Next project: a cordless tracked pool cleaner for our web shop. It's for people with a private pool, up to 20 m long and 2.5 m deep, who are fed up with cables and hoses. It has to scrub the floor, climb the walls and do the waterline, drive at 10 m/min or better, and run 3.5 hours on a charge at about 75 W average. We'll pack it with the charger we already sell, so the battery is 25.2 V lithium and the socket is our keyed two-pin one with the M22 thread. IP68, chlorine, sun all summer.

Give it room for at least 2.5 litres of debris (call it 1 kg wet), and catch sand down to 0.2 mm. People must be able to empty it from above without turning the machine over. Nobody waits for it to drain, so it has to survive being hauled out with 10 litres of water inside, by hand or on a pole hook. Keep it under 13 kg dry and within 550 x 440 x 310 mm, or the carrier's surcharge eats us. An 8 mm finger probe must not reach the pump's blades.

Everything goes out by parcel and cartons get dropped, so I don't want hard parts to be the first thing that hits the carton wall. It must stay dead in transit, whatever gets pressed. Returns kill our margin: the scrubbing surfaces should swap by hand, and the tracks with household tools. We plan 20,000 a year at 220 euros to make, selling at 750. How it's made, and by whom, is up to you.

## Design

## What the pool and the parcel ask

The energy follows directly: 75 W x 3.5 h = 262.5 Wh. At 2.5 m the water presses with 24.5 kPa. Hauled out with 10 litres inside, an 11.4 kg robot pulls on its handle with 21.4 x 9.81 = 210 N. On a wall it must press itself against the tiles harder than its weight under water pulls it down.

## One dry box in a flooded hull

The hull could be sealed as a whole, or motors and battery could be potted one by one. A sealed hull would float and need ballast, which the 13 kg limit punishes. Separate units need more seals and leads. I flood the hull and put battery, the two large boards and all three motors in one PC-ABS box, 256 x 152 mm. Three shafts leave it, each through a lip seal.

Water presses on the lid with 24.5 kPa x 0.256 m x 0.152 m = 950 N. Ribs 16 mm high carry that: the outer ones take about 200 N each and bend with about 18 MPa, against 50 MPa at yield. The O-ring is a 2.5 mm cord in a 1.9 mm groove, squeezed by 24%. The twelve lid screws stand outside it, so none opens a path into the box.

## Seven by four cells

25.2 V means seven cells in series. Three rows of 3.0 Ah cells give 227 Wh and 3.0 hours, which fails. Four rows of 2.6 Ah cells would give 28 x 3.6 x 2.6 = 262 Wh, which is 20 seconds short with new cells and more as they age. A fifth row would give a reserve, but it costs seven more cells and a box about 20 mm taller. I keep four rows and take 3.0 Ah cells of the same size, at a higher price per cell: 28 x 3.6 x 3.0 = 302 Wh.

## Light enough to hold a wall

A vertical axial pump draws water through the filter and blows it out of the top, so the jet presses the robot onto the surface it drives on. Foam floats round the pump tower and in both side covers give 4.8 + 2 x 1.8 = 8.4 N of lift. I estimate that 5 N of weight is left under water, still to be tested.

With friction of 0.5 the jet must push with 10 N. Through the 1,890 mm² outlet that takes 4.35 l/s, since 1,000 x 0.00435² / 0.00189 = 10 N. The impeller is 66 mm across and its blades advance 56 mm a turn, so at 3,000 rpm it would move 8.5 l/s without slip. It must deliver about half of that. Without the floats it would need 84%, which I don't expect from it.

## Tracks driven inside the wheels

A motor on the wheel's own axis would have to deliver the full wheel torque. Instead an 18-tooth pinion runs in a 100-tooth ring gear inside each rear wheel. The 8 N m peak at the wheel becomes 8 / 5.56 = 1.44 N m at the gear motor, whose 120 rpm become 21.6. At the belt's 83 mm radius that is 11.3 m/min.

I count on 3 N m of continuous torque at each wheel. A brush that drags with 3 N takes 1.1 N m of it. The other 1.9 N m pull with 1.9 / 0.083 = 23 N a track, against about 5 N of weight.

The acetal teeth share 5.5 mm of width. Their root stress is 107 N / (5.5 x 1.5 x 0.31) = 42 MPa at the peak and 16 MPa at rated torque. Acetal yields at about 65 MPa; the teeth's life is to be tested. The tooth load acts about 26 mm outside the middle of the 608 bearing, which loads the bearing with about 220 N at the peak, against a static rating of about 1,370 N. The gearhead's own bearing takes about 110 N, which its supplier must confirm.

A sprung tensioner would add pieces that sand can jam. The TPU loop is moulded 7.5 mm short and tensions itself with about 28 N. Inner teeth 5 mm high sit in 45 grooves of each wheel, and the wheel covers close these grooves.

## Brushes without their own motors

Two brush motors would mean two more seals and a higher cost. A 12-tooth pinion in each front wheel turns its brush at 21.6 x 8.33 = 180 rpm, and going forward the fins sweep dirt back toward the inlet.

The brushes lie between the tracks, with their axis 49 mm ahead of the front axle. Placed clear ahead of the wheels, they would make the robot about 575 mm long, over the limit. The free fins reach 2.4 mm below the treads. Each soft sheet wraps round its roller and buttons onto six studs, so it changes by hand.

## Emptying from above

A door in the floor would save the lid, but the owner would have to turn the robot over. Lid, bracket and basket therefore lift out as one, by a pocket for four fingers. Two pairs of magnets hold the unit down with 18 N. A silicone flap shuts the inlet when the pump stops. The 180 micron mesh is welded into PP frames.

## The handle and the way out for water

Fingers or a hook reach through a 102 x 19 mm opening under a lip in the nose. Ribs carry the pull into the shell, and eight screws carry it into the base. If only the two nose screws worked, each would press on its boss with 105 / (3.5 x 10.5) = 2.9 MPa, or 8.6 MPa in the test at 630 N. Hung by the nose, the robot has its two drain flaps at the lowest end.

## Dead in the carton

A soft switch could be pressed in transit. A rubber cap with a magnet plugs into the floor instead. It opens a reed switch inside the box, and the battery's protection board then cuts all power. The customer pulls the cap out to start.

The outermost points at the sides are the tracks, by 0.5 mm over the wheel trims, in front the brush fins, and behind the port cover's rubber loop.

## Materials and moulds

At 20,000 a year, moulds pay for nearly every plastic piece. That asks for draft, even walls of about 2.2 to 3.5 mm and few slides. ASA takes the sun, acetal the wet gears and bushes, and flame-retardant PC-ABS the battery. Floats are fused from beads, insulation is cut from fish paper, and the brush axles are turned from 316 stainless bar. Motors, cells, bearings, seals, sensors and sockets are bought.

## Leads, assembly and service

Seven M8 sockets in the box's lid take the leads for sensors, panel and charger. The charger's socket is coded differently, so 29.4 V can't reach a 3.3 V sensor line. Service loops let the shell be held 120 mm above the base while the plugs go on.

The box is closed first and screwed to the base. Then come shell, brushes, side plates, wheels, tracks, pump cover and filter. To change a track, a blade lifts the wheel trims and a screwdriver frees three screws per wheel cover.

## Against the brief

- **Size:** met, 492 x 395 x 272 mm, with 2.4 mm of soft fin below the treads.
- **Mass:** met, 11.4 kg.
- **Speed:** met, 11.3 m/min at the motors' rated 24 V. It falls to 10 m/min at about 21.3 V (11.3 x 21.3 / 24), when the cells are nearly flat.
- **Run time:** met, 4.0 hours with new cells (302 / 75), and 3.5 hours until they have lost 13% of their capacity.
- **Battery and charger:** battery and socket met, 25.2 V and M22. Seven cells charge at 29.4 V, and I need your word that the charger gives that.
- **Basket:** met, 2.9 litres, emptied from above.
- **0.2 mm sand:** missed. The mesh is fine enough, but the hull's seams of 0.2 to 0.6 mm have no gaskets and let some water past the filter. Sand of 0.2 mm fits through them too, so soft lips must close them before release. Their shape and seats have to be worked out, limp enough round the lid for the magnets' 18 N. The lid's 4 mm air vent also leads past the filter. The same mesh can't cover it: once wet, its pores hold air back up to 4 x 0.072 / 0.00018 = 1,600 Pa, and the 70 mm of air that the lid can hold push with only 690 Pa. A flap that lets this air out and shuts under the pump's suction has to be worked out and tried.
- **Walls and waterline:** to be tested. At the waterline every 100 ml of solid parts above the water adds 1 N of weight, so the jet force needed there has still to be worked out. Air trapped after launch makes the robot lighter at first. When it goes back in with a wet filter, the top mesh can hold air back in the same way as a mesh on the vent would. About 1.4 litres fit between the basket's rim and that mesh, and they lift with 1.4 x 9.81 = 14 N against about 5 N of weight, so the robot could float. Whether the pump draws this air out while the robot is held under has to be tried. If it doesn't, the room under the mesh needs its own air duct to the outside, with a flap that suction shuts.
- **IP68 at 2.5 m, sun and chlorine:** to be tested.
- **Lift with 10 litres inside:** to be tested at 630 N, which is the still load of 210 N, doubled for a jerk and half as much again for sun-aged plastic (210 x 2 x 1.5). If it fails, the nose's ribs and bosses must grow before release.
- **Finger probe:** met. The grille's ring gaps narrow to 5.7 mm or less, its 10 mm middle hole ends on a closed hub, and the cage's slots are 5.4 mm at most.
- **Dropped cartons:** soft parts lead on all four sides, but the tracks lead the hard wheel trims by only 0.5 mm. On top the ASA lid leads, so we pack a 20 mm foam pad over it. Robot, fins and pad stand 295 mm high, within the 310 mm. To be tested. If the trims strike, the sides need pads too, within the 22 mm left on each.
- **Dead in transit:** met while the cap is in. That it stays in when a carton is dropped is to be tested.
- **Wear parts:** met, brushes by hand and tracks with a blade and a screwdriver.
- **Cost:** not costed. Pieces, moulds and assembly must be added up against the 220 euros before release. Wheel-driven brushes, four cell rows and self-tensioned tracks serve it.

The model doesn't have the changes named above yet: it still has the nose's present ribs and bosses, and it lacks the soft lips, the flap on the air vent and the air duct.

One more weak spot is the rear wheels. The tracks' pull tilts them toward the side covers and drive pinions, and I expect well under 1 mm of clearance to be left at rated torque. The tilt at the 8 N m peak has still to be worked out; if the wheels touch there, stub axles and side plates must become stiffer.

design.py (build123d, millimetres) builds the pieces and their assembly, and ends with product, the parts list, where each made piece names the folder of its shop programs. Its other words: bodies: what moves as one, the first standing still; joins: how the copies of a body hold; joints: a tree, each at 0 in the pose drawn; after: joints that move first; holds_by: the pair that keeps a setting, or hand, or load; stops: copies that meet at the end of a range; couples: gears, screws, belts and cables; rolls: how it runs on the floor; springs: their two ends; cables: drawn only; order: each copy with the way it comes from, and how far; show: about six seconds of the product at work; comes_out: pulls right out; along: threaded on before the wire is fixed; limbs: a latch, tab or flap that bends as part of its piece; yearly: how many are made in a year; spec: the ratings, loads, sizes and flows of such a product; drives: what moves each axis; tools: tool points with their payload. Part 1 of 4:

FILE: design.py
"""Cordless tracked pool cleaner. x to the right seen from behind, y forward, z up."""
import functools
import math

from build123d import *


UP, DOWN, RIGHT, LEFT, FORE, AFT = (0, 0, 1), (0, 0, -1), (1, 0, 0), (-1, 0, 0), (0, 1, 0), (0, -1, 0)
SIDES = (1, -1)
CUT, KEEP = Mode.SUBTRACT, Mode.INTERSECT


def both(places):
    """Places on the right side, and their mirror images."""
    return [(side * x, *rest) for side in SIDES for x, *rest in places]


# ---------------------------------------------------------------- mouldings
WALL, THIN, STOUT = 3.0, 2.5, 3.5
DRAFT = 0.6
BOSS, PILOT, CLEAR = 7.4, 2.7, 3.9                      # for 3.5 mm thread-forming screws
SMALL_BOSS, SMALL_PILOT, SMALL_CLEAR = 6.2, 2.2, 3.2    # for 2.9 mm thread-forming screws
PEG = 4.0
WELL_D, WELL_WALL = 7.6, 2.0                            # screw wells, at their narrow end

# ---------------------------------------------------------------- running gear
AXLE_Y, AXLE_Z = 155, 87
TRACK_IN, TRACK_W = 156.5, 41
TRACK_R, BELT_R, WHEEL_R = 87, 84.5, 80.5
TREADS_RUN, TREADS_TURN = 27, 45
TREAD_FOOT, TREAD_TOP, TREAD_BEVEL = 8.6, 6, 7
TRACK_STRETCH = 1.2                                     # the loop is moulded 7.5 short, which tensions it with about 28 N
BELT_IN = WHEEL_R - TRACK_STRETCH
LUG_FROM, LUG_TO, LUG_H, LUG_W = 27, 35, 5, 4.4         # inner teeth, from the track's inboard edge
WHEEL_X, WHEEL_W, WEB_Z, HUB_L = 158.5, 33.5, 15, 24
RIM_FROM, DRIVE_GAP, BRUSH_GAP = 1.5, 2.5, 1            # the track's pull tilts each rim toward the side cover's tabs, and the rear web toward its pinion
STUB_R, BUSH_R, BUSH_FLANGE = 12, 14, 2
MODULE, RING_TEETH, DRIVE_TEETH, BRUSH_TEETH, FACE_W, BACKLASH = 1.5, 100, 18, 12, 8, 0.15
DRIVE_RATIO, BRUSH_RATIO = RING_TEETH / DRIVE_TEETH, RING_TEETH / BRUSH_TEETH
DRIVE_CENTRES, BRUSH_CENTRES = MODULE * (RING_TEETH - DRIVE_TEETH) / 2, MODULE * (RING_TEETH - BRUSH_TEETH) / 2
DRIVE_ANGLE = -12
DRIVE_Y, DRIVE_Z = -AXLE_Y + DRIVE_CENTRES * math.cos(math.radians(DRIVE_ANGLE)), AXLE_Z + DRIVE_CENTRES * math.sin(math.radians(DRIVE_ANGLE))
SHAFT_D, SHAFT_FLAT, SHAFT_END, PINION_X = 8, 3, 166.5, 154.5
COVER_SCREW_R, DISH_Z, CUP_Z = 42, 34.5, 29.5
TRIM_HOOK_R, TRIM_HOOK_L, CAP_KEY_R = 22, 8.5, 6.7
STAR, INNER_STAR = [(-28, -6), (-68, -10), (-56, 5)], [(-15, -1), (-42, 0)]
PRY_AT, PRY_D, PRY_H = (-62, -2.5), 8, 1                # a notch under each point of a trim
BRUSH_R, BRUSH_FINS, BRUSH_FROM, BRUSH_TO = 45, 18, 6.5, 137
BRUSH_BITE = 2.4                                        # the free fins reach this far under the treads, and bend on the floor
BRUSH_Z, BRUSH_MID = BRUSH_R - BRUSH_BITE, (BRUSH_FROM + BRUSH_TO) / 2
BRUSH_ANGLE = math.degrees(math.asin((BRUSH_Z - AXLE_Z) / BRUSH_CENTRES))
BRUSH_Y = AXLE_Y + BRUSH_CENTRES * math.cos(math.radians(BRUSH_ANGLE))
ROLLER_R, ROLLER_BORE, ROLLER_TAPER, ROLLER_EDGE_R, SPOKES = 26, 24.1, 1.2, 31, 6
SHEET_T, SHEET_CROWN, STRETCH = 2.2, 0.6, 0.2
TABS, TAB_TIP, STUD_D, STUD_HEAD = 6, 5, 3.6, 6         # the sheet's tabs button onto studs of the roller
TAB_PITCH = (BRUSH_TO - BRUSH_FROM) / TABS
STUDS = [BRUSH_FROM + (k + 0.5) * TAB_PITCH for k in range(TABS)]
JOURNAL_D, JOURNAL_FROM, JOURNAL_TO, KEY_TO, CLIP_X = 6, 0.5, 9.5, 24, 143

# ---------------------------------------------------------------- shell
HULL_X, FENDER_X, FENDER_R = 146, 155.5, 82
FLOOR_Z, SEAM_Z, NOSE_Z = 21, 46, 89.5                  # the seam runs right across the tail
KEEL_Y, KEEL_R = -186.5, 34
KEEL_FLARE = [(133, 0), (141, -1), (147, -5)]
TUNNEL_Y, TUNNEL_R, NOSE_Y = 147, 30, 231.2
LEDGE_Z = 156                                           # the lid's skirt stands over this ledge
CAP_RIM = Plane((0, -158, 255), RIGHT, (0, 0.22, 1))    # joint of body and outlet surround
LID_SEAM = Plane((0, -43, 231), RIGHT, (0, 1, 0.26))    # joint of body and lid
LID_GAP, SKIRT_GAP, SKIRT_PLAY = 0.3, 0.2, 0.6          # the seams round the lid are kept narrow, since the pump draws on them
BROW_Z = 200
BROW = [(-90, 239), (40, 215), (54, BROW_Z), (220, BROW_Z)]     # joint of lid and filter bracket, (y, z)
SIDE_STEP, SIDE_STEP_DEEP = [(-90, 148), (50, 193), (53, 205), (53, 250), (-90, 250)], 0.6      # sunk panel in the bracket's flanks, (y, z)
SKIRT = [(137, -80), (137, -26), (133, 60), (123, 124), (113, 154)]
MOUTH = [(88, -49), (88, -22), (107, -22), (107, 140)]  # opening for the filter unit
HANDLE_X, HANDLE_Y, HANDLE_Z = 79, (175, 204), 117
FINGERS_X, LIP_Z, FINGER_DRAINS = 51, 136, both([(30, 214)])       # fingers or a pole's hook reach forward under the lip, into the nose
HOLLOW, HOLLOW_X, HOLLOW_RISE = Plane((0, 209.5, 143.8), RIGHT, (0, 0.4, 1)), 116, 17       # the deck is scooped out round the handle
EYE_X, EYE_Y, EYE_Z, EYE_W, EYE_H = 110, 221, 122, 20, 12
PORT_X, PORT_Y, PORT_Z, PORT_D, PORT_THREAD = -94, -218, 81, 46, 22
FLAP_X, FLAP_W, FLAP_TOP, FLAP_END, FLAP_T = 95.5, 69, 41, -176, 2
FLAP_PEGS = [(x, -181) for x in (-22, 0, 22)]
TOWERS = [(55, -202, 146, 27), (136, -200, 118, 22), (121, 110, 132, 21), (61, 219, 106, 24)]   # x, y, top, depth of the pilot hole over it
RAIL_X = 132                                            # the base's side walls
TAIL_SCREW, NOSE_SCREW = (-186, 102), (212, 98)         # beyond the stub axles, these hold a side plate's ends against the track's pull
PLATE_SCREWS = [TAIL_SCREW, (-170, 46), (-55, 46), (-5, 108), (45, 46), (110, 108), (130, 46), NOSE_SCREW]      # (y, z)
TAIL_SEAT, NOSE_SEAT = TAIL_SCREW[0] - 6, (NOSE_SCREW[0] - 10, NOSE_SCREW[0] + 10)      # the drafted floor under their bosses reaches this far
STUB_WEB = 37                                           # a web at each end of the brush tunnel shuts the hollow front stub axle off from it
TAB_R, TAB_ANGLE, TAB_T = 62, 40, 2.2
TAB_SCREWS = [(way * (AXLE_Y - TAB_R * math.cos(math.radians(TAB_ANGLE))), AXLE_Z + up * TAB_R * math.sin(math.radians(TAB_ANGLE))) for way in SIDES for up in SIDES]
PANEL_FACE, PANEL_HALF, PANEL_END = 195, 74, 110        # side cover
SCOOP = [(130, 118), (-14, 118, 45), (-52, 74, 60), (-68, 31), (130, 18)]
COVER_STEPS = [[(-130, 66), (12, 173), (-130, 173)], [(-133, 0), (133, 0), (133, 40), (-45, 40)]]
SIDE_EYE_Y, SIDE_EYE_Z, SIDE_EYE_W, SIDE_EYE_EAR = 52, 129, 28, 21
GROMMET_HOLE = 12
SUPPORT_SCREWS = (189, 221)
INLET_X, INLET_Y = 76, (62, 100)
SEAL_RIB, SEAL_RIB_Z, SEAL_BITE = 4.6, 28.5, 0.7        # the inlet's seal is stretched round this rib, and its lip is bent by the basket
DEFLECTOR_Y, DEFLECTOR_PEGS = 50, (-90, -30, 30, 90)
KEY_AT, KEY_R, KEY_H, KEY_PROUD = (-88, -150), 20, 4.5, 2     # magnetic safety cap
KEY_MAGNET, KEY_LIP = 20, 1
WATER_SENSOR_AT = (-75, 197, 103)
KEYPAD_Y, KEYPAD_Z, KEYPAD_EAR = 187, 104.5, 43
VENT_D, VENT_W = 4, 2.4                                 # holes and slots at the top of the hollows let the air out, so that the robot sinks
BODY_VENT = (0, -152.5, 248)                            # into the outlet surround

# ---------------------------------------------------------------- motor box and pump
BOX_X, BOX_Y, BOX_Z, BOX_TOP, BOX_R = 128, (-190, -38), 28, 124, 14
BOX_SCREWS = [(x, y) for x in (-74, 0, 74) for y in (BOX_Y[0] - 8, BOX_Y[1] + 8)] + both([(BOX_X + 8, y) for y in (-172, -126, -56)])
BOX_FEET = both([(116, -166), (112, -58)])
CORD, GROOVE_W, GROOVE_H = 2.5, 3.2, 1.9
LID_RIM, LID_RIB = 8, 16                                # the ribs that bear 2.5 m of water
GEARHEAD_X, BEARING_X, SEAL_D, SEAL_W = 120, 139, 22, 7
SEAT_D = 21.95                                          # drilled and reamed, for a 608 bearing and its lip seal
SHAFT_PLAY = 0.02                                       # the gear motor is ordered with a shaft of 8 f7, which slides through that bearing and is held endwise by its gearhead
ADAPTER_SIZE, ADAPTER_T, SPIGOT_D, NECK_BORE, MOTOR_L = 38, 3.2, 25, 19, 97
EAR_Y, EAR_BACK, EAR_Z, SADDLE_X = 26, 7, DRIVE_Z - ADAPTER_SIZE / 2, 34.3      # the adapter's feet stand on blind bosses inside the box
MOTOR_BOSSES = both([(GEARHEAD_X - EAR_BACK, DRIVE_Y + way * EAR_Y) for way in SIDES])
GEARHEAD_SCREWS = [(17.5 * math.cos(math.radians(a)), 17.5 * math.sin(math.radians(a))) for a in range(45, 360, 90)]      # 42 mm gearhead: PCD 35 round a spigot of 25
PUMP_Y, PUMP_FACE, PUMP_DECK, IMPELLER_Z, IMPELLER_R, SHROUD_TOP = -95, 195, 222, 220, 33, 256
PUMP_L, PUMP_PEGS = 70, [(19 * math.cos(math.radians(a)), 19 * math.sin(math.radians(a))) for a in range(45, 360, 90)]      # 57 mm motor: four M4 holes on PCD 38
RETAINER_RIM, RETAINER_R, RETAINER_TURNS, CAGE_BARS = 34, 40, range(45, 360, 90), 25
BLADE_SWEEP, BLADE_RISE = 84, 13
SHROUD_SCREWS = both([(31, PUMP_Y - 31), (31, PUMP_Y + 31)])
CAP_SCREWS, CAP_TAB_Z, CAP_PEGS = both([(28, -37)]), 229, both([(63, -108)])
GRILLE_R, GRILLE_RINGS, GRILLE_TOP = 26.5, (6, 13, 20), 265
CELL_D, CELL_L, CELL_PITCH, SERIES, PARALLEL = 18.4, 65, 19.8, 7, 4
HOLDER_D, HOLDER_L, HOLDER_LIP, STRIP_T, PAPER_T, RING_T = 21.6, 10, 1.5, 0.2, 0.5, 0.4
PACK_HALF, PACK_FACE = CELL_PITCH * (SERIES - 1) / 2 + HOLDER_D / 2, CELL_L / 2 + HOLDER_LIP + PAPER_T
PACK_Y, PACK_Z = -150, BOX_Z + STOUT + HOLDER_D / 2 + CELL_PITCH * (PARALLEL - 1) / 2
PACK_TOP = 2 * PACK_Z - BOX_Z - STOUT
CELL_TOP, END_COLUMN = PACK_TOP - (HOLDER_D - CELL_D) / 2, CELL_PITCH * (SERIES - 1) / 2
BOARD_X, BOARD_Y, BOARD_Z, BOARD_W, BOARD_H, BOARD_T = 78, -79, 116, 80, 64, 1.6
BOARD_HOLES = both([(35, 27), (35, -27)])
KEYPAD_BOARD, KEYPAD_LEAD, TOUCH_KEYS = (64, 17), -26, [(-3, -3.5), (9, -3.5)]
LID_SOCKETS = {"right side": (111, -140), "right front": (76, -168), "panel": (99, -168),
               "left side": (-111, -140), "left front": (-76, -168), "charger": (-99, -168), "water": (-87, -140)}
VALVE_AT, OUTLET_Z, OUTLET_Y = (87, -140), 21, 16       # a lead leaves its plug this far over the lid, and this far from its axis
LID_HOLES, LID_THREAD = [*LID_SOCKETS.values(), VALVE_AT], 10
SIGNAL_SOCKETS = [place for name, place in LID_SOCKETS.items() if name != "charger"]
LEAD_D, LANE_X, LANE_Z, FORKS_Y = 4, 112, (148.5, 144), (72, 96)        # the leads' way along the basket
LOW_LANE_X, LOW_LANE_Z, LOW_FORKS_Y = -108, 33.2, (22, 80)              # and the water sensor's, along the floor
REED_AT = (KEY_AT[0] - 12, -156, 40)                    # off the cap magnet's axis, where its field runs along the reed
PLUG_Z, OVER_Z, LOOP_Z, SLACK_Z = 111, 118.5, 60, 62    # the leads' height at the boards' sockets, over the pack, and in the service loops outside and inside the box
SOCKETS_X = {"side sensor": 104, "panel": 92, "charger": 94, "water sensor": 84, "front sensor": 74, "right motor": 60, "left motor": 85}
POWER_PLUG_X = BOARD_X - BOARD_W / 2 + 8                # the plugs for battery, pump and charge port, pushed home
SOCKETS_Y = {"battery": -94, "pump": -79, "link": -64, "motors": -53, "charge port": -88}

# ---------------------------------------------------------------- filter unit
BASKET_X, BASKET_Y, BASKET_Z, BASKET_TOP, BASKET_WALL, BASKET_DRAFT = 103, (-17, 120), 33, 152, 2.2, 1
MESH_T, TIERS = 0.3, [(46, 90), (97, 136)]
CHIMNEY_TOP, CHIMNEY_PEGS = 62, [(x, 69) for x in (-50, 0, 50)]
MAGNETS, MAGNET_D, MAGNET_H, MAGNET_SKIN = both([(70, 22)]), 15, 3, 1.3
PLUG_D, PLUG_T = 17.2, 1.5                              # welded plugs keep the magnets dry
HINGE_X, HINGE_Y, HINGE_Z, HINGE_R, PIN_D = 74, -24, 148, 4.8, 3
LID_SWING = 171.4                                       # the lid's rear edge then lies on the basket's foot
LATCH_Y, LATCH_Z, LATCH_W, HOOK_Z, SPRING_Z = 128, 128, 26, 148, 138
PIVOT_Y, CATCH_PLAY = 132, 0.6                          # the pivot lies under the hook, so the basket's weight can't open it
LID_SCREWS = both([(76, 10, 232), (55, 85, 208)])
GRIP_X, GRIP_Y = 51, -20
GRIP_FLOOR = Plane((0, GRIP_Y, 245), RIGHT, (0, -0.026, 1))
POCKET_X, POCKET_END, POCKET_TOP, POCKET_FALL = 41, 1, 264.6, 4.5       # the fingers reach forward under the roof
SKIRT_RIBS_Y, SKIRT_RIBS_X = (0, 22, 44, 66, 88), (32, 60, 88)
SKIRT_VENTS = both([(BASKET_X + 3, y + 4) for y in SKIRT_RIBS_Y[:-1]])      # from the pockets between these ribs into the lid
BROW_VENT = (6, BASKET_Y[1] + 0.5)                      # half length and rear edge of the front pocket's slot
LID_VENT_Z, GRILLE_VENT_Z = 263, 263.5                  # into the finger pocket, and into the outlet
FIN_W, FIN_FROM, FIN_TO, FIN_PEGS = 11, -13, 108, (14, 45, 78)
BROW_STRIP_X, BROW_STRIP_Z, BROW_PEGS = 76, (203, 208), (-50, 0, 50)

# ---------------------------------------------------------------- control nets of the sculpted skins, right half
NOSE_X = (0, 33, 62, 89, 106, 123, 137, 145, 151)
HULL = [  # rows of (x, y, z) from the tail to the nose; the neck under the outlet stands upright
    [(0, -220, 10), (35, -220, 10), (70, -220, 10), (96, -220, 10), (108, -220, 10), (123, -220, 10), (137, -220, 10), (145, -222, 10), (151, -231, 10)],
    [(0, -219, 65), (35, -219, 65), (70, -219, 65), (96, -219, 65), (108, -219, 65), (123, -219, 65), (137, -219, 65), (145, -221, 65), (151, -230, 65)],
    [(0, -218, 124), (35, -218, 124), (70, -218, 122), (96, -218, 120), (108, -218, 118), (123, -218, 115), (137, -218, 113), (145, -220, 114), (151, -229, 117)],
    [(0, -217, 174), (35, -217, 173), (70, -216, 169), (97, -215, 162), (108, -214, 154), (123, -212, 145), (137, -209, 139), (145, -211, 142), (151, -217, 149)],
    [(0, -190, 186), (35, -190, 185), (70, -189, 183), (98, -188, 182), (112, -187, 175), (125, -185, 158), (138, -184, 152), (145, -185, 159), (151, -188, 168)],
    [(0, -162, 200), (36, -161, 200), (68, -153, 200), (95, -146, 199), (115, -152, 192), (127, -154, 168), (139, -154, 155), (145, -154, 164), (151, -154, 173)],
    [(0, -161, 228), (37, -159, 228), (69, -141, 226), (96, -113, 222), (115, -118, 209), (128, -120, 177), (140, -120, 154), (145, -120, 164), (151, -120, 173)],
    [(0, -160, 254), (37, -158, 254), (68, -139, 252), (93, -102, 246), (111, -88, 223), (127, -88, 184), (141, -88, 154), (145, -88, 164), (151, -88, 173)],
    [(0, -159, 264), (35, -156, 264), (63, -135, 263), (90, -94, 261), (107, -66, 230), (126, -62, 188), (141, -62, 154), (145, -62, 164), (151, -62, 173)],
    [(0, -125, 266), (33, -123, 266), (61, -110, 266), (90, -73, 266), (105, -48, 234), (126, -42, 190), (141, -40, 154), (145, -40, 164), (151, -40, 173)],
    [(0, -55, 268), (33, -55, 268), (62, -52, 267), (91, -44, 266), (105, -26, 234), (126, -22, 190), (141, -20, 154), (145, -20, 164), (151, -20, 173)],
    [(0, -10, 268), (33, -10, 268), (62, -10, 267), (91, -10, 265), (104, -2, 234), (123, 0, 188), (141, 0, 155), (145, 0, 164), (151, 0, 173)],
    [(x, 40, z) for x, z in zip(NOSE_X, (162, 162, 162, 162, 162, 161, 160, 164, 173))],
    [(x, 105, z) for x, z in zip(NOSE_X, (162, 162, 162, 162, 162, 161, 160, 164, 173))],
    [(x, 156, z) for x, z in zip(NOSE_X, (162, 162, 162, 162, 162, 162, 162, 166, 173))],
    [(x, 190, z) for x, z in zip(NOSE_X, (161, 161, 161, 161, 161, 160, 159, 159, 161))],
    [(x, 217, 139) for x in NOSE_X],
    [(x, 234, 108) for x in NOSE_X],
    [(x, 236, 70) for x in NOSE_X],
]
FLARE = {  # filter bracket: rings of (x, y) from the nose to the seam, at each height
    150: [(0, 195), (70, 195), (135, 190), (146, 125), (146, 50), (145, -20), (145, -80)],
    166: [(0, 149), (60, 149), (108, 149), (126, 110), (135, 50), (137, -20), (137, -80)],
    180: [(0, 129), (48, 129), (90, 122), (118, 90), (132, 42), (130, -20), (130, -80)],
    200: [(0, 125), (42, 125), (82, 114), (114, 82), (127, 35), (120, -20), (119, -80)],
    226: [(0, 123), (40, 123), (78, 110), (102, 76), (115, 28), (107, -20), (106, -80)],
    250: [(0, 121), (38, 121), (72, 106), (90, 72), (100, 24), (95, -20), (94, -80)],
}
FLANK = {  # lid: rings of (x, y) from the nose to the seam, at each height
    186: [(0, 141), (45, 141), (92, 128), (124, 90), (135, 36), (128, -20), (127, -80)],
    212: [(0, 138), (43, 138), (85, 122), (113, 84), (124, 32), (116, -20), (114, -80)],
    238: [(0, 133), (38, 133), (74, 116), (98, 78), (111, 25), (103, -20), (101, -80)],
    262: [(0, 127), (32, 127), (60, 108), (76, 70), (83, 20), (86, -20), (88, -80)],
    285: [(0, 121), (24, 121), (44, 100), (53, 62), (57, 15), (68, -20), (74, -80)],
}
ROOF_X = (0, 7, 12, 24, 52, 85, 140)
ROOF = {  # lid: heights over ROOF_X at each y
    -90: (259, 259, 259, 259, 258, 254, 246),
    -50: (267, 267, 267, 267, 266, 262, 254),
    -20: (270, 270, 269, 268, 268, 267, 262),
    12: (272, 272, 267, 265, 264, 265, 262),
    50: (263, 263, 258, 256, 254, 254, 250),
    85: (248, 248, 244, 242, 239, 236, 228),
    115: (230, 230, 228, 227, 225, 221, 212),
    140: (211, 211, 211, 210, 208, 204, 194),
    165: (184, 184, 184, 183, 181, 177, 168),
}


# ---------------------------------------------------------------- features
def lean(length, draft=DRAFT):
    return abs(length) * math.tan(math.radians(draft))


def polar(r, angle):
    return r * math.cos(math.radians(angle)), r * math.sin(math.radians(angle))


def block(x0, x1, y0, y1, z0, z1):
    return Solid.make_box(abs(x1 - x0), abs(y1 - y0), abs(z1 - z0), Plane((min(x0, x1), min(y0, y1), min(z0, z1))))


def beyond(plane, by=0.0):
    """All that lies on the far side of a plane."""
    return Solid.make_box(900, 900, 450, Plane(plane.from_local_coords((-450, -450, by)), plane.x_dir, plane.z_dir))


def rod(at, way, d, length):
    return Solid.make_cylinder(d / 2, length, Plane(at, z_dir=way))


def post(at, way, d, length, draft=DRAFT):
    """A drafted boss or core: d across at its free end, growing toward its root."""
    return Solid.make_cone(d / 2, d / 2 + lean(length, draft), length, Plane(at, z_dir=way))


def pilot_hole(at, way, d, depth):
    """A drafted core pin for a thread-forming screw."""
    return Solid.make_cone(d / 2 + 0.06, d / 2 + 0.06 - lean(depth), depth, Plane(at, z_dir=way))


def rect(x0, x1, y0, y1):
    return [(x0, y0), (x1, y0), (x1, y1), (x0, y1)]


def mirrored(half):
    return [*half, *((-x, *rest) for x, *rest in half[::-1])]


def contour(points, r=0.0, grow=0.0, z=0.0):
    """A closed outline with corners of radius r (or a point's own, as its third number), moved outward by grow."""
    p = [Vector(x, y, z) for x, y, *_ in points]
    hand = math.copysign(1, sum(a.X * b.Y - b.X * a.Y for a, b in zip(p, p[1:] + p[:1])))
    corners = []
    for a, b, c, given in zip(p[-1:] + p, p, p[1:] + p[:1], points):
        u, v = (b - a).normalized(), (c - b).normalized()
        corner = b + Vector(u.Y + v.Y, -u.X - v.X) * (hand * grow / (1 + u.dot(v)))
        radius = given[2] if len(given) > 2 else r
        back = radius and (radius + grow * math.copysign(1, u.cross(v).Z * hand)) * abs(u.cross(v).Z) / (1 + u.dot(v))
        corners.append((corner - u * back, u, corner + v * back, back))
    edges = []
    for (start, way, end, back), following in zip(corners, corners[1:] + corners[:1]):
        if back:
            edges.append(Edge.make_tangent_arc(start, way, end))
        edges.append(Edge.make_line(end, following[0]))
    return Wire(edges)


def prism(points, z0, z1, draft=0.0, r=0.0, grow=0.0, on=Plane.XY):
    """An outline at z0, extruded to z1; it narrows by its draft on the way."""
    first = contour(points, r, grow, z0)
    solid = Solid.make_loft([first, contour(points, r, grow - lean(z1 - z0, draft), z1)], True) if draft else Solid.extrude(Face(first), (0, 0, z1 - z0))
    return solid.transform_shape(on.reverse_transform)


ALONG_X, ALONG_Y = Plane.YZ, Plane.XZ      # outlines in (y, z) along x, and in (x, z) along -y


def rib(a, b, z0, z1, t, on=Plane.XY):
    """A drafted rib from a to b, t thick at its root z0."""
    n = Vector(a[1] - b[1], b[0] - a[0]).normalized() * (t / 2)
    return prism([(a[0] + n.X, a[1] + n.Y), (b[0] + n.X, b[1] + n.Y), (b[0] - n.X, b[1] - n.Y), (a[0] - n.X, a[1] - n.Y)], z0, z1, DRAFT, on=on)


def cheek(profile, x, z0, t0, z1, t1):
    """An upright plate at x with an outline in (y, z), t0 thick at z0 and t1 at z1."""
    wedge = prism([(x - t0 / 2, z0), (x + t0 / 2, z0), (x + t1 / 2, z1), (x - t1 / 2, z1)], -300, 300, on=ALONG_Y)
    return prism(profile, x - 5, x + 5, on=ALONG_X) & wedge


def spun(profile, at=(0, 0, 0), way=UP):
    """A profile of (radius, height), revolved."""
    with BuildPart() as part:
        with BuildSketch(Plane.XZ):
            Polygon(*profile, align=None)
        revolve(axis=Axis.Z)
    return part.part.solid().transform_shape(Plane(at, z_dir=way).reverse_transform)


def flatted(play, z0, z1):
    """The drafted core for a shaft with one flat, facing +x: it has this play at z1, and widens toward z0."""
    flat = SHAFT_FLAT + play / 2
    return post((0, 0, z1), DOWN, SHAFT_D + play, z1 - z0) - prism([(flat, z1), (flat + lean(z1 - z0), z0), (SHAFT_D, z0), (SHAFT_D, z1)], -SHAFT_D, SHAFT_D, on=ALONG_Y)


def bush_key(r, length, grow=0.0):
    """The rib on +x that keeps a bush of radius r from turning in its seat."""
    return prism(rect(r - 1, r + 0.8, -1.2, 1.2), -1, length, DRAFT, grow=grow)


def gear_outline(teeth, root, tip, thinning):
    """Involute teeth of 20 degrees, the first one on +x."""
    pitch = MODULE * teeth / 2
    base = pitch * math.cos(math.radians(20))
    involute = lambda r: math.degrees(math.tan(a := math.acos(min(base / r, 1))) - a)
    half = lambda r: 90 / teeth - math.degrees(thinning / 2 / pitch) + involute(pitch) - involute(r)
    low, edges = max(base, root), []
    for middle in (360 * k / teeth for k in range(teeth)):
        for side in SIDES:
            edges.append(Edge.make_three_point_arc(*(polar(r, middle + side * half(r)) for r in (low, pitch, tip))))
            if low > root:
                edges.append(Edge.make_line(*(polar(r, middle + side * half(low)) for r in (root, low))))
        edges.append(Edge.make_line(*(polar(tip, middle + side * half(tip)) for side in SIDES)))
        edges.append(Edge.make_line(polar(root, middle + half(low)), polar(root, middle + 360 / teeth - half(low))))
    return Face(Wire(edges))


# ---------------------------------------------------------------- sculpted skins
def smooth(points, t):
    """The point at t on the cubic B-spline that these points control; it starts and ends on them."""
    k = min(max(int(t), 0), len(points) - 2)
    f, b, c = t - k, points[k], points[k + 1]
    a = points[k - 1] if k else [2 * p - q for p, q in zip(b, c)]
    d = points[k + 2] if k + 2 < len(points) else [2 * q - p for p, q in zip(b, c)]
    return [(p * (1 - f) ** 3 + q * (3 * f ** 3 - 6 * f * f + 4) + r * (3 * f * (1 + f - f * f) + 1) + s * f ** 3) / 6 for p, q, r, s in zip(a, b, c, d)]


def whole(half):
    """A row of the right half, completed by its mirror image."""
    return [(-x, y, z) for x, y, z in half[:0:-1]] + list(half)


def sheet(net, inset, steps):
    """Rows of points on the surface of a net, moved inward by inset."""
    spread = lambda n: [k / steps for k in range(steps * (n - 1) + 1)]
    rails = [[[smooth(row, v + dv) for row in net] for dv in (0, 0.01, -0.01)] for v in spread(len(net[0]))]
    between = lambda p, q: Vector(*(a - b for a, b in zip(p, q)))
    return [[Vector(*smooth(a, u)) + between(smooth(a, u + 0.01), smooth(a, u - 0.01)).cross(between(smooth(b, u), smooth(c, u))).normalized() * inset
             for a, b, c in rails] for u in spread(len(net))]


def vault(rows, inset):
    """The solid under a net of half rows."""
    top = Face.make_surface_from_array_of_points(sheet([whole(row) for row in rows], inset, 3), 0.02, None, 3, 3)
    return Solid.extrude(top, (0, 0, -400))


def tower(rings, inset):
    """A solid lofted upward through half rings, closed at the rear."""
    sections = sheet([whole([(x, y, z) for x, y in ring]) for z, ring in rings.items()], -inset, 3)
    for k, z in ((0, min(rings) - inset), (-1, max(rings))):
        sections[k] = [Vector(p.X, p.Y, z) for p in sections[k]]
    return Solid.make_loft([Wire([Edge.make_spline(s, parameters=list(range(len(s)))), Edge.make_line(s[-1], s[0])]) for s in sections])


@functools.cache
def hull(inset=0.0):
    return vault(HULL, inset)


@functools.cache
def roof(inset=0.0):
    return vault([[(x, y, z) for x, z in zip(ROOF_X, heights)] for y, heights in ROOF.items()], inset)


@functools.cache
def flare(inset=0.0):
    return tower(FLARE, inset)


@functools.cache
def flank(inset=0.0):
    return tower(FLANK, inset)


def keel_line(inset, shift=0.0):
    """The base's section in (y, z): round tail, floor, brush tunnel."""
    tail, floor, nose = KEEL_Y - KEEL_R + inset + shift, FLOOR_Z + inset, NOSE_Z + inset
    return [(tail, 170), (tail, floor, KEEL_R - inset), (TUNNEL_Y - inset, floor, 6 - inset), (TUNNEL_Y + 3 - inset, nose, TUNNEL_R + inset), (270, nose), (270, 170)]


@functools.cache
def keel(inset=0.0):
    """The solid over the base's underside; its tail flares into the fenders."""
    middle = prism(keel_line(inset), -KEEL_FLARE[0][0], KEEL_FLARE[0][0], on=ALONG_X)
    ends = [Solid.make_loft([ALONG_X * contour(keel_line(inset, shift), z=side * x) for x, shift in KEEL_FLARE], True) for side in SIDES]
    return middle.fuse(*ends)


# ---------------------------------------------------------------- body, base and sides
def body_recesses(grow=0.0):
    """What is sunk into the hull from above: the seats of lid, outlet and pump, the handle in its hollow, and the sensors' niches."""
    return [beyond(CAP_RIM, -grow),
            prism(mirrored(SKIRT), LEDGE_Z - grow, 290, -1, grow=grow + SKIRT_PLAY) & beyond(LID_SEAM, -grow),
            prism([(-50, PUMP_Y - 50, 48), (50, PUMP_Y - 50, 48), (50, 0), (-50, 0)], PUMP_DECK - grow, 290, -2, grow=grow),
            prism(mirrored([(HOLLOW_X + 50, 30), (HOLLOW_X + 50, HOLLOW_RISE), (HOLLOW_X, 0, 40)]), -8, 56, grow=grow, on=Plane(HOLLOW.origin, RIGHT, -HOLLOW.y_dir)),
            prism(rect(-HANDLE_X, HANDLE_X, *HANDLE_Y), HANDLE_Z - grow, 170, -7, 10, grow),
            *(prism(rect(x - 16, x + 16, EYE_Y, 260), EYE_Z - 10 - grow, 150, -3, 3, grow) for x in (EYE_X, -EYE_X))]


def body_bounds():
    return prism([(-250, SEAM_Z), (140, SEAM_Z), (140, NOSE_Z), (250, NOSE_Z), (250, 300), (-250, 300)], -HULL_X, HULL_X, on=ALONG_X)


def body_bosses():
    """x, y, height of the free end, diameter, pilot hole and its depth."""
    return ([(x, y, z, BOSS, PILOT, deep) for x, y, z, deep in both(TOWERS)]
            + [(x, y, PUMP_DECK - 12, BOSS, PILOT, 13) for x, y in SHROUD_SCREWS]
            + [(x, EYE_Y - 22, EYE_Z + 8, SMALL_BOSS, SMALL_PILOT, 14) for x in (EYE_X, -EYE_X)]
            + [(x, KEYPAD_Y, KEYPAD_Z + THIN, SMALL_BOSS, SMALL_PILOT, 8.4) for x in (KEYPAD_EAR, -KEYPAD_EAR)])


def finger_way():
    """The opening in the handle's front wall, under its lip."""
    return prism(rect(-FINGERS_X, FINGERS_X, HANDLE_Y[1] - 0.1, HANDLE_Y[1] + 10), HANDLE_Z - WALL - 1, LIP_Z, 1)


def make_body():
    foot, back, cheeks = NOSE_Z + WALL + 0.15, HANDLE_Y[1] - 1.2, FINGERS_X + 1.4
    with BuildPart() as room:
        add(hull(WALL))
        for recess in body_recesses(WALL):
            add(recess, mode=CUT)
        add([post((x, y, z), UP, d, deep + 14) for x, y, z, d, _, deep in body_bosses()], mode=CUT)
        add(prism(rect(PORT_X - 17, PORT_X + 17, PORT_Y - 3, PORT_Y + WALL + 0.26), PORT_Z - 16.5, 140, -DRAFT), mode=CUT)     # flat for the socket's nut
        add([rib((side * (LANE_X + dx), y - 5), (side * (LANE_X + dx), y + 5), LEDGE_Z - 1, LANE_Z[-1] - 3, 2) for side in SIDES for dx in (-2.8, 2.8) for y in FORKS_Y], mode=CUT)      # forks for the leads
        add([*(rib((x, 146), (x, 232), 165, HANDLE_Z - WALL - 4, 2.2) for x, *_ in both(TOWERS[-1:])),       # ribs that carry the handle
             *(rib((x, back), (x, 234), 150, foot, 2.6) for x in (cheeks, -cheeks)),       # walls that shut the fingers' room off from the pump's suction
             rib((-cheeks, back), (cheeks, back), HANDLE_Z - 1, foot, 2.2)], mode=CUT)
    with BuildPart() as body:
        add(hull())
        add(body_bounds(), mode=KEEP)
        for recess in body_recesses():
            add(recess, mode=CUT)
        add(room.part, mode=CUT)
        add([prism(mirrored(MOUTH), LEDGE_Z - 6, 270, -DRAFT, 4), finger_way(),
             prism(rect(-30.3, 30.3, KEYPAD_Y - 8.3, KEYPAD_Y + 8.3), HANDLE_Z - 5, HANDLE_Z + 1, r=4.3),
             rod((0, PUMP_Y, PUMP_DECK - 5), UP, 2 * IMPELLER_R + 9.4, 6),
             *(rod((x, y, 235), UP, 6.3, 15) for x, y in CAP_PEGS), rod(BODY_VENT, UP, VENT_D, 8),
             *(pilot_hole((x, y, z), UP, pilot, deep) for x, y, z, _, pilot, deep in body_bosses()),
             *(prism(rect(x - EYE_W / 2, x + EYE_W / 2, EYE_Z - EYE_H / 2, EYE_Z + EYE_H / 2), -EYE_Y - 2, -EYE_Y + 5, r=2, grow=0.2, on=ALONG_Y) for x in (EYE_X, -EYE_X)),
             spun([(0, -6), (PORT_THREAD / 2 + 0.2, -6), (PORT_THREAD / 2 + 0.2, 0), (PORT_D / 2, 0), (PORT_D / 2 + 1, 3), (0, 3)], (PORT_X, PORT_Y, PORT_Z), AFT)], mode=CUT)
    return body.part


def flap_outline(x, grow=0.0):
    """A drain flap's outline, carried through the tail along y."""
    return prism([(x - FLAP_W / 2, 10), (x + FLAP_W / 2, 10), (x + FLAP_W / 2, FLAP_TOP, 12), (x - FLAP_W / 2, FLAP_TOP, 12)], -FLAP_END - grow, 240, grow=grow, on=ALONG_Y)


def keel_skin(inset):
    return prism(keel_line(inset), -140, 140, on=ALONG_X)


INLET = rect(-INLET_X, INLET_X, *INLET_Y)


def base_wells():
    """x, y, height of the seat, and the height at which the well opens."""
    return [(x, y, z, NOSE_Z if y > TUNNEL_Y else FLOOR_Z) for x, y, z, _ in both(TOWERS)]


def make_base():
    with BuildPart() as room:
        add(keel(WALL))
        add([flap_outline(x, THIN) - keel_skin(FLAP_T + THIN) for x in (FLAP_X, -FLAP_X)], mode=CUT)
        add([post((x, y, z + 2), DOWN, WELL_D + 2 * WELL_WALL, z + 2 - mouth) for x, y, z, mouth in base_wells()], mode=CUT)
        add([*(post((x, y, BOX_Z), DOWN, 13, 6) for x, y in BOX_FEET),
             *(post((x, y, BASKET_Z), DOWN, PLUG_D + 3.8, 11) for x, y in MAGNETS),
             *(post((0, y, NOSE_Z + 13), DOWN, BOSS, 12) for y in SUPPORT_SCREWS),
             post(WATER_SENSOR_AT, DOWN, SMALL_BOSS, 12),
             post((*KEY_AT, BOX_Z), DOWN, 2 * (KEY_R + THIN), 6),
             prism(INLET, FLOOR_Z + 1, BASKET_Z + 5, 1, 6, -2.6)], mode=CUT)
        for side in SIDES:      # side walls, with the bosses for the side plates
            tail, tail_top, nose, nose_top = TOWERS[1][1] + 2, TAIL_SCREW[1] + 5, NOSE_SCREW[0], NOSE_SCREW[1] + 5       # at the tail the wall rises, and joins a screw well
            wall = [(tail, 22), (TUNNEL_Y, 22), (TUNNEL_Y, 58), (122, 116), (-18, 116), (-30, 56), (-166, 56), (TAIL_SCREW[0] + 6, tail_top), (tail, tail_top)]
            add([cheek(wall, side * (RAIL_X + 1.5), 22, 4, 116, 2),
                 cheek([(nose - 9, NOSE_Z + 2), (nose + 9, NOSE_Z + 2), (nose + 5, nose_top), (nose - 5, nose_top)], side * (RAIL_X + 1.5), NOSE_Z + 2, 2.8, nose_top, THIN)], mode=CUT)
            add([post((side * HULL_X, y, z), (-side, 0, 0), BOSS, HULL_X - RAIL_X - 1.5) for y, z in PLATE_SCREWS], mode=CUT)
        add([*(rib((-RAIL_X - 1, y), (RAIL_X + 1, y), FLOOR_Z + 2, BOX_Z, 1.8) for y in (-145, -110, -75)),
             *(rib((-RAIL_X - 1, y), (RAIL_X + 1, y), FLOOR_Z + 2, BASKET_Z - 2, 1.8) for y in (4, 40, 118)),
             *(rib((x, -174), (x, -40), FLOOR_Z + 2, BOX_Z, 1.8) for x in (-80, -40, 0, 40, 80)),
             *(rib((x, -36), (x, 53), FLOOR_Z + 2, BASKET_Z - 2, 1.8) for x in (-45, 45)),
             *(rib((LOW_LANE_X + dx, y - 5), (LOW_LANE_X + dx, y + 5), FLOOR_Z + 2, LOW_LANE_Z + 4, 2) for dx in (-2.8, 2.8) for y in LOW_FORKS_Y),       # forks for a lead
             prism(INLET, FLOOR_Z + 2, SEAL_RIB_Z, DRAFT, 6, SEAL_RIB) - prism(INLET, FLOOR_Z + 1, SEAL_RIB_Z + 1, -DRAFT, 6, SEAL_RIB - 1.8)], mode=CUT)
    with BuildPart() as base:
        add(keel())
        web = [(TUNNEL_Y, NOSE_Z + 1 - STUB_WEB), (TUNNEL_Y + STUB_WEB, NOSE_Z + 1), (TUNNEL_Y, NOSE_Z + 1)]
        add([cheek(web, side * (HULL_X - THIN / 2), NOSE_Z + 1 - STUB_WEB, THIN - 2 * lean(STUB_WEB), NOSE_Z + 1, THIN) for side in SIDES])
        add(block(-HULL_X, HULL_X, -240, NOSE_Y, 0, 160), mode=KEEP)
        add(room.part, mode=CUT)
        add(prism([(-240, SEAM_Z), (-212, SEAM_Z), (-212, 170), (-240, 170)], -150, 150, on=ALONG_X), mode=CUT)
        add([flap_outline(x, 0.4) - keel_skin(FLAP_T) for x in (FLAP_X, -FLAP_X)], mode=CUT)
        add([prism([(side * (RAIL_X + 3.5), z), (side * 150, z - 0.3), (side * 150, z + 0.5), (side * (RAIL_X + 3.5), z + 0.5)], -front, -rear, on=ALONG_Y)
             for side in SIDES for rear, front, z in ((TAIL_SEAT, 140, FLOOR_Z + WALL), (*NOSE_SEAT, NOSE_Z + WALL))], mode=CUT)
        add([rib((y, (NOSE_Z if y > TUNNEL_Y else FLOOR_Z) + 2), (y, z), side * (RAIL_X + 1.5), side * (HULL_X - 0.5), 2, ALONG_X) for side in SIDES for y, z in PLATE_SCREWS])       # gussets under the bosses
        add([*(post((x, y, z - THIN), DOWN, WELL_D, z - mouth, 0.5) for x, y, z, mouth in base_wells()),
             *(post((x, y, z), UP, BOSS + 0.4, 3, 8) for x, y, z, _ in base_wells()),
             *(post((x, y, BOX_Z - THIN), DOWN, WELL_D, 6) for x, y in BOX_FEET),
             *(post((x, y, BASKET_Z - MAGNET_SKIN - MAGNET_H), DOWN, PLUG_D + 0.1, 9) for x, y in MAGNETS),
             *(rod((x, y, BASKET_Z - MAGNET_SKIN), DOWN, MAGNET_D + 0.3, MAGNET_H) for x, y in MAGNETS),
             post((*KEY_AT, FLOOR_Z + KEY_H), DOWN, 2 * KEY_R, 8),
             prism(INLET, FLOOR_Z - 1, BASKET_Z + 6, 1, 6, -5),
             *(prism(rect(x + dx - 8, x + dx + 8, -207, -189), 45, FLOOR_Z, -1, 3) for x in (FLAP_X, -FLAP_X) for dx in (-19, 0, 19))], mode=CUT)
        add([*(rod((x, y, z + 1), DOWN, CLEAR, 5) for x, y, z, _ in base_wells()),
             *(rod((x, y, BOX_Z + 1), DOWN, CLEAR, 5) for x, y in BOX_FEET),
             *(pilot_hole((side * HULL_X, y, z), (-side, 0, 0), PILOT, 12) for side in SIDES for y, z in PLATE_SCREWS),
             *(pilot_hole((0, y, NOSE_Z), UP, PILOT, 11.5) for y in SUPPORT_SCREWS),
             pilot_hole(WATER_SENSOR_AT, DOWN, SMALL_PILOT, 11), *(rod((x, y, NOSE_Z), UP, 5, WALL) for x, y in FINGER_DRAINS),
             *(rod((x + dx, y, FLOOR_Z), UP, PEG, 6) for x in (FLAP_X, -FLAP_X) for dx, y in FLAP_PEGS),
             *(rod((x, DEFLECTOR_Y, FLOOR_Z), UP, PEG, 4) for x in DEFLECTOR_PEGS)], mode=CUT)
    return base.part


def barbed_peg(at, way, grip):
    """A soft peg whose head pulls through a hole of PEG in a wall of this thickness."""
    return spun([(0, -0.5), (PEG / 2, -0.5), (PEG / 2, grip), (PEG / 2 + 0.5, grip), (PEG / 2 - 0.6, grip + 2), (0, grip + 2)], at, way)


def make_drain_flap():
    with BuildPart() as flap:
        add(flap_outline(0))
        add(keel_skin(0), mode=KEEP)
        add(keel_skin(FLAP_T), mode=CUT)
        add([barbed_peg((x, y, FLOOR_Z + FLAP_T), UP, THIN) for x, y in FLAP_PEGS])
    return flap.part


def make_deflector():
    with BuildPart() as strip:
        with BuildSketch(Plane.YZ):
            Polygon((-9, 0), (6, 0), (6, -2.5), (-6, -2.5), (-7.2, -16), (-8.6, -16), align=None)
        extrude(amount=110, both=True)
        add([barbed_peg((x, 0, 0), UP, WALL) for x in DEFLECTOR_PEGS])
    return strip.part


def make_inlet_seal():      # its lip leans inward, so that the suction presses it on the basket's floor
    low, knee, top, inside = FLOOR_Z + WALL, SEAL_RIB_Z + 0.5, BASKET_Z + SEAL_BITE, SEAL_RIB - 0.6
    with BuildPart() as seal:
        add([prism(INLET, low, knee, 0, 6, inside + 2.2), prism(INLET, knee, top, 48, 6, inside + 2.2)])
        add([prism(INLET, low, knee, 0, 6, inside), prism(INLET, knee, top, 39, 6, inside)], mode=CUT)
    return seal.part


def fender(inset=0.0):
    """The side plate's outline in (y, z)."""
    r, low = FENDER_R - inset, FLOOR_Z + inset
    with BuildSketch(Plane.YZ.offset(FENDER_X)) as shape:
        with Locations((0, AXLE_Z)):
            SlotCenterToCenter(2 * AXLE_Y, 2 * r)
        with Locations((0, low)):
            Rectangle(600, 100, align=(Align.CENTER, Align.MAX), mode=CUT)
    return shape.sketch


STUB_FOOT, STUB_END = WHEEL_X - BUSH_FLANGE - 0.3, WHEEL_X + HUB_L + 0.3

def make_side_plate():
    face = HULL_X + STOUT
    with BuildPart() as plate:
        extrude(fender(), FENDER_X - HULL_X, dir=LEFT, taper=2)
        fillet([e for e in plate.faces().sort_by(Axis.X)[0].edges() if e.center().Z > FLOOR_Z + 5], 3)
        extrude(fender(THIN), FENDER_X - face, dir=LEFT, taper=2, mode=CUT)
        add([*(rib((y, FLOOR_Z + 1), (y, AXLE_Z + FENDER_R - 1), face - 1, FENDER_X - 1, 1.8, ALONG_X) for y in (-AXLE_Y, -70, -25, 20, 75, AXLE_Y)),
             *(rib((-205, z), (205, z), face - 1, FENDER_X - 1.5, 1.8, ALONG_X) for z in (146,)),
             rib((-70, AXLE_Z), (AXLE_Y + FENDER_R - 1, AXLE_Z), face - 1, FENDER_X - 1.5, 1.8, ALONG_X),
             rib((-AXLE_Y - FENDER_R + 1, AXLE_Z), (-AXLE_Y, AXLE_Z), face - 1, FENDER_X - 1.5, 1.8, ALONG_X)])
        for y in (-AXLE_Y, AXLE_Y):     # hollow stub axles, each with the boss for its end cap
            tip = STUB_R - lean(STUB_END - STUB_FOOT)
            add(spun([(0, face - 1), (18.3, face - 1), (18, STUB_FOOT), (STUB_R, STUB_FOOT), (tip, STUB_END), (0, STUB_END)], (0, y, AXLE_Z), RIGHT))
            add(spun([(0, HULL_X - 1), (15.5, HULL_X - 1), (15.2, STUB_FOOT - WALL), (STUB_R - WALL, STUB_FOOT - WALL), (tip - WALL, STUB_END - WALL),
                      (4.4, STUB_END - WALL), (4.2, STUB_END - 16), (0, STUB_END - 16)], (0, y, AXLE_Z), RIGHT), mode=CUT)
            add([pilot_hole((STUB_END, y, AXLE_Z), LEFT, 3.3, 14), *(rod((STUB_END, y + way * CAP_KEY_R, AXLE_Z), LEFT, 2.8, WALL) for way in SIDES)], mode=CUT)
        add([post((FENDER_X - 2.5, DRIVE_Y, DRIVE_Z), LEFT, 32, 5), post((PINION_X - 0.5, BRUSH_Y, BRUSH_Z), LEFT, 17, 6),
             *(post((FENDER_X, y, z), LEFT, SMALL_BOSS, 7.5) for y, z in TAB_SCREWS)])
        add([post((FENDER_X, DRIVE_Y, DRIVE_Z), LEFT, SEAL_D + 5.3, 11), rod((FENDER_X, BRUSH_Y, BRUSH_Z), LEFT, 12, 11),
             block(HULL_X, FENDER_X, BRUSH_Y - 1.35, BRUSH_Y + 1.35, BRUSH_Z, BRUSH_Z + 6.95),      # keyway for the bush
             rod((FENDER_X, SIDE_EYE_Y, SIDE_EYE_Z), LEFT, GROMMET_HOLE, 11),
             *(rod((FENDER_X, y, z), LEFT, CLEAR, 11) for y, z in PLATE_SCREWS),
             *(pilot_hole((FENDER_X, y, z), LEFT, SMALL_PILOT, 11) for y, z in TAB_SCREWS)], mode=CUT)
    return plate.part


def make_side_plate_left():
    with BuildPart() as plate:
        add(mirror(make_side_plate(), Plane.YZ, mode=Mode.PRIVATE))
    return plate.part


def side_cover_body(inset=0.0):
    """The side cover as a solid: a panel between the wheels, with a scoop and two steps in its face."""
    depth = PANEL_FACE - FENDER_X
    with BuildPart() as panel:
        add(prism(rect(-PANEL_END, PANEL_END, AXLE_Z - PANEL_HALF, AXLE_Z + PANEL_HALF), FENDER_X - inset, PANEL_FACE - inset, 1, grow=-inset, on=ALONG_X))
        add([post((FENDER_X - 4, y, AXLE_Z), RIGHT, 2 * (WHEEL_R + 1.5 + inset), depth + 5, 1) for y in (-AXLE_Y, AXLE_Y)], mode=CUT)
        add([prism(SCOOP, PANEL_FACE - 4 - inset, PANEL_FACE + 1, -35, grow=inset / 2 - 2, on=ALONG_X),
             *(prism(step, PANEL_FACE - 2 - inset, PANEL_FACE + 1, -35, grow=inset / 2, on=ALONG_X) for step in COVER_STEPS)], mode=CUT)
    return panel.part


SIDE_EYE_SEAT = PANEL_FACE - 11


def make_side_cover():
    with BuildPart() as cover:
        add(side_cover_body())
        for y, z in TAB_SCREWS:     # tabs that reach behind the wheels
            dy, dz = (y - math.copysign(AXLE_Y, y)) / TAB_R, (z - AXLE_Z) / TAB_R
            root = (y + dy * 21, z + dz * 21)
            add(prism([(root[0] + 15 * dz, root[1] - 15 * dy), (root[0] - 15 * dz, root[1] + 15 * dy), (y - 5 * dy - 6 * dz, z - 5 * dz + 6 * dy, 4), (y - 5 * dy + 6 * dz, z - 5 * dz - 6 * dy, 4)], FENDER_X, FENDER_X + TAB_T, on=ALONG_X))
        add(side_cover_body(WALL), mode=CUT)
        add([post((SIDE_EYE_SEAT, SIDE_EYE_Y + side * SIDE_EYE_EAR, SIDE_EYE_Z), RIGHT, SMALL_BOSS, 9.5) for side in SIDES])
        add([prism(rect(SIDE_EYE_Y - SIDE_EYE_W / 2, SIDE_EYE_Y + SIDE_EYE_W / 2, SIDE_EYE_Z - EYE_H / 2, SIDE_EYE_Z + EYE_H / 2), SIDE_EYE_SEAT, PANEL_FACE + 1, r=1, grow=0.2, on=ALONG_X),
             *(rod((SIDE_EYE_SEAT, SIDE_EYE_Y + side * SIDE_EYE_EAR, SIDE_EYE_Z), RIGHT, SMALL_PILOT, 9) for side in SIDES),
             *(rod((FENDER_X, y, z), RIGHT, SMALL_CLEAR, TAB_T) for y, z in TAB_SCREWS)], mode=CUT)
    return cover.part


def make_side_cover_left():
    with BuildPart() as cover:
        add(mirror(make_side_cover(), Plane.YZ, mode=Mode.PRIVATE))
    return cover.part


# ---------------------------------------------------------------- wheels, tracks and gears: z runs outward along the axle
def make_side_float():      # wedged in the side cover's waist
    high = PANEL_FACE - FENDER_X - 7.5
    with BuildPart() as foam:
        add(prism(rect(-90, 90, -22, 22), 0, high, 2))
        add([post((way * AXLE_Y, 0, 0), UP, 2 * (WHEEL_R + WALL + 1.2), high, 1.2) for way in SIDES], mode=CUT)
    return foam.part


def make_wheel():
    rim, pitch = WHEEL_R - WALL, MODULE * RING_TEETH / 2
    with BuildPart() as wheel:
        with BuildSketch(Plane.XZ):
            Polygon((BUSH_R, 0), (BUSH_R + 2.6, 0), (BUSH_R + 2.8, WEB_Z), (rim - 0.3, WEB_Z), (rim - 0.1, RIM_FROM), (WHEEL_R - 0.2, RIM_FROM), (WHEEL_R, WEB_Z + WALL / 2),
                    (WHEEL_R - 0.2, WHEEL_W), (rim + 0.2, WHEEL_W), (rim, WEB_Z + WALL), (BUSH_R + 2.8, WEB_Z + WALL), (BUSH_R + 2.6, HUB_L), (BUSH_R - lean(HUB_L), HUB_L), align=None)
        revolve(axis=Axis.Z)
        with PolarLocations(0, 6):
            add(rib((BUSH_R + 1.5, 0), (rim + 1, 0), WEB_Z + 1, HUB_L - 1, 2))
        with PolarLocations(COVER_SCREW_R, 3, 60):
            add(post((0, 0, CUP_Z), DOWN, SMALL_BOSS, CUP_Z - WEB_Z - 1))
            add(pilot_hole((0, 0, CUP_Z), DOWN, SMALL_PILOT, CUP_Z - WEB_Z - WALL), mode=CUT)
        with PolarLocations(54, 6, 30):     # a driver reaches the side cover's screws through these
            Cylinder(13, 60, mode=CUT)
        add(bush_key(BUSH_R, 9, 0.15), mode=CUT)
        with PolarLocations(WHEEL_R, TREADS_TURN, 90):  # grooves for the track's teeth
            add(prism(rect(-5, 2, -LUG_W / 2 - 0.5, LUG_W / 2 + 0.5), TRACK_IN + LUG_FROM - WHEEL_X - 0.5, WHEEL_W + 1, -1), mode=CUT)
        teeth = gear_outline(RING_TEETH, pitch - 0.65 * MODULE, pitch + 1.25 * MODULE, -BACKLASH)      # short tips clear the roots of the small pinion
        extrude(Pos(Z=WEB_Z) * Face(Wire.make_circle(rim + 1), [teeth.outer_wire()]), FACE_W, dir=DOWN)     # ring gear
    return wheel.part


def make_wheel_bush():
    with BuildPart() as bush:
        with BuildSketch(Plane.XZ):
            Polygon((STUB_R + 0.6, -BUSH_FLANGE), (18, -BUSH_FLANGE), (18, 0), (BUSH_R + 0.03, 0), (BUSH_R + 0.03 - lean(HUB_L - 1), HUB_L - 1), (BUSH_R - 0.6, HUB_L),
                    (STUB_R + 0.15 - lean(HUB_L + BUSH_FLANGE), HUB_L), (STUB_R + 0.15, 0.5 - BUSH_FLANGE), align=None)
        revolve(axis=Axis.Z)
        add(bush_key(BUSH_R, 8.5))
    return bush.part


def make_end_cap():
    with BuildPart() as cap:
        Cylinder(17, WALL, align=(Align.CENTER, Align.CENTER, Align.MIN))
        chamfer(cap.edges().group_by(Axis.Z)[-1], 0.8)
        Hole(2.25)
        add([post((way * CAP_KEY_R, 0, -2.6), UP, 2.5, 3) for way in SIDES])       # pegs, so the wheel can't undo the screw
    return cap.part


def make_wheel_cover():     # its rim closes the wheel's grooves, and overlaps the track's teeth by 3.7
    rim = BELT_IN - 0.1
    with BuildPart() as cover:
        with BuildSketch(Plane.XZ):
            Polygon((0, DISH_Z - WALL), (70.4, DISH_Z - WALL), (72.4, WHEEL_W), (rim, WHEEL_W),
                    (rim - 0.1, WHEEL_W + 2), (rim - 1, WHEEL_W + 3), (72, WHEEL_W + 3), (70, DISH_Z), (0, DISH_Z), align=None)
        revolve(axis=Axis.Z)
        with PolarLocations(COVER_SCREW_R, 3, 60):
            add(post((0, 0, CUP_Z - 2), UP, 10, 5))       # cups that pilot on the wheel's bosses
            add([post((0, 0, CUP_Z + 2), UP, 6.4, 4), rod((0, 0, CUP_Z), UP, SMALL_CLEAR, 3), post((0, 0, CUP_Z), DOWN, SMALL_BOSS + 0.15, 2, 8)], mode=CUT)
        with PolarLocations(TRIM_HOOK_R, 3, 60):        # collared slots for the trim's hooks
            slot = rect(-1.6, 0.7, -3.25, 3.25)
            add(prism(slot, DISH_Z - 1, DISH_Z - TRIM_HOOK_L, 1, grow=1.7))
            add(prism(slot, DISH_Z - TRIM_HOOK_L, DISH_Z, -DRAFT), mode=CUT)
    return cover.part


def three_points(arm):
    return [polar(math.hypot(x, y), math.degrees(math.atan2(y, x)) - turn) for turn in (0, 120, 240) for x, y in arm]


def make_wheel_trim():      # the barbs slope back at 45 degrees and the hooks bend by 1.4%, so a blade in the notches lifts it off whole
    with BuildPart() as trim:
        add(prism(three_points(STAR), DISH_Z, DISH_Z + THIN, 20))
        add(prism(three_points(INNER_STAR), DISH_Z + THIN, DISH_Z + THIN + 1.5, 20))
        with PolarLocations(TRIM_HOOK_R, 3, 60):
            barb = DISH_Z - TRIM_HOOK_L
            hook = prism([(-1.3, DISH_Z), (0.65, DISH_Z), (0.65, barb + 0.05), (1.2, barb - 0.5), (1.2, barb - 0.9), (0.4, barb - 2.4), (-0.6, barb - 2.4), (-0.7, DISH_Z - 1)], -4, 4, on=ALONG_Y)
            add(hook & prism(rect(-3, 3, -3, 3), DISH_Z, barb - 3, DRAFT))
        add([post((x, y, DISH_Z + PRY_H), DOWN, PRY_D, PRY_H, 10) for x, y in three_points([PRY_AT])], mode=CUT)
    return trim.part


def tread_places():
    """Each tread's place round the loop, with x pointing outward from the wheel's centre."""
    pitch, step = 2 * AXLE_Y / TREADS_RUN, 360 / TREADS_TURN
    top = [Pos(k * pitch - AXLE_Y, 0) * Rot(Z=90) for k in range(TREADS_RUN + 1)]
    bottom = [Pos((k + 0.5) * pitch - AXLE_Y, 0) * Rot(Z=-90) for k in range(TREADS_RUN)]
    return top + bottom + [Pos(-way * AXLE_Y, 0) * Rot(Z=90 + way * k * step) for way in SIDES for k in range(1, TREADS_TURN // 2 + 1)]


def make_track():
    tread = prism([(BELT_R - 0.6, -TREAD_FOOT / 2), (TRACK_R, -TREAD_TOP / 2), (TRACK_R, TREAD_TOP / 2), (BELT_R - 0.6, TREAD_FOOT / 2)], 0, TRACK_W)
    tread -= prism([(TRACK_R + 0.2, TRACK_W - TREAD_BEVEL - 0.6), (BELT_R + 0.2, TRACK_W), (TRACK_R + 0.2, TRACK_W)], -9, 9, on=ALONG_Y)
    lug = prism([(BELT_IN + 0.6, -LUG_W / 2), (BELT_IN - LUG_H, 0.7 - LUG_W / 2), (BELT_IN - LUG_H, LUG_W / 2 - 0.7), (BELT_IN + 0.6, LUG_W / 2)], LUG_FROM, LUG_TO)
    with BuildPart() as track:
        with BuildSketch():
            SlotCenterToCenter(2 * AXLE_Y, 2 * BELT_R)
            SlotCenterToCenter(2 * AXLE_Y, 2 * BELT_IN, mode=CUT)
        extrude(amount=TRACK_W)
        with Locations(*tread_places()):
            add([tread, lug])
    return track.part


PINION_TOP, PINION_SEAT = WHEEL_X + WEB_Z - DRIVE_GAP - PINION_X, SHAFT_END - PINION_X
BRUSH_PINION_TOP = WHEEL_X + WEB_Z - BRUSH_GAP - PINION_X
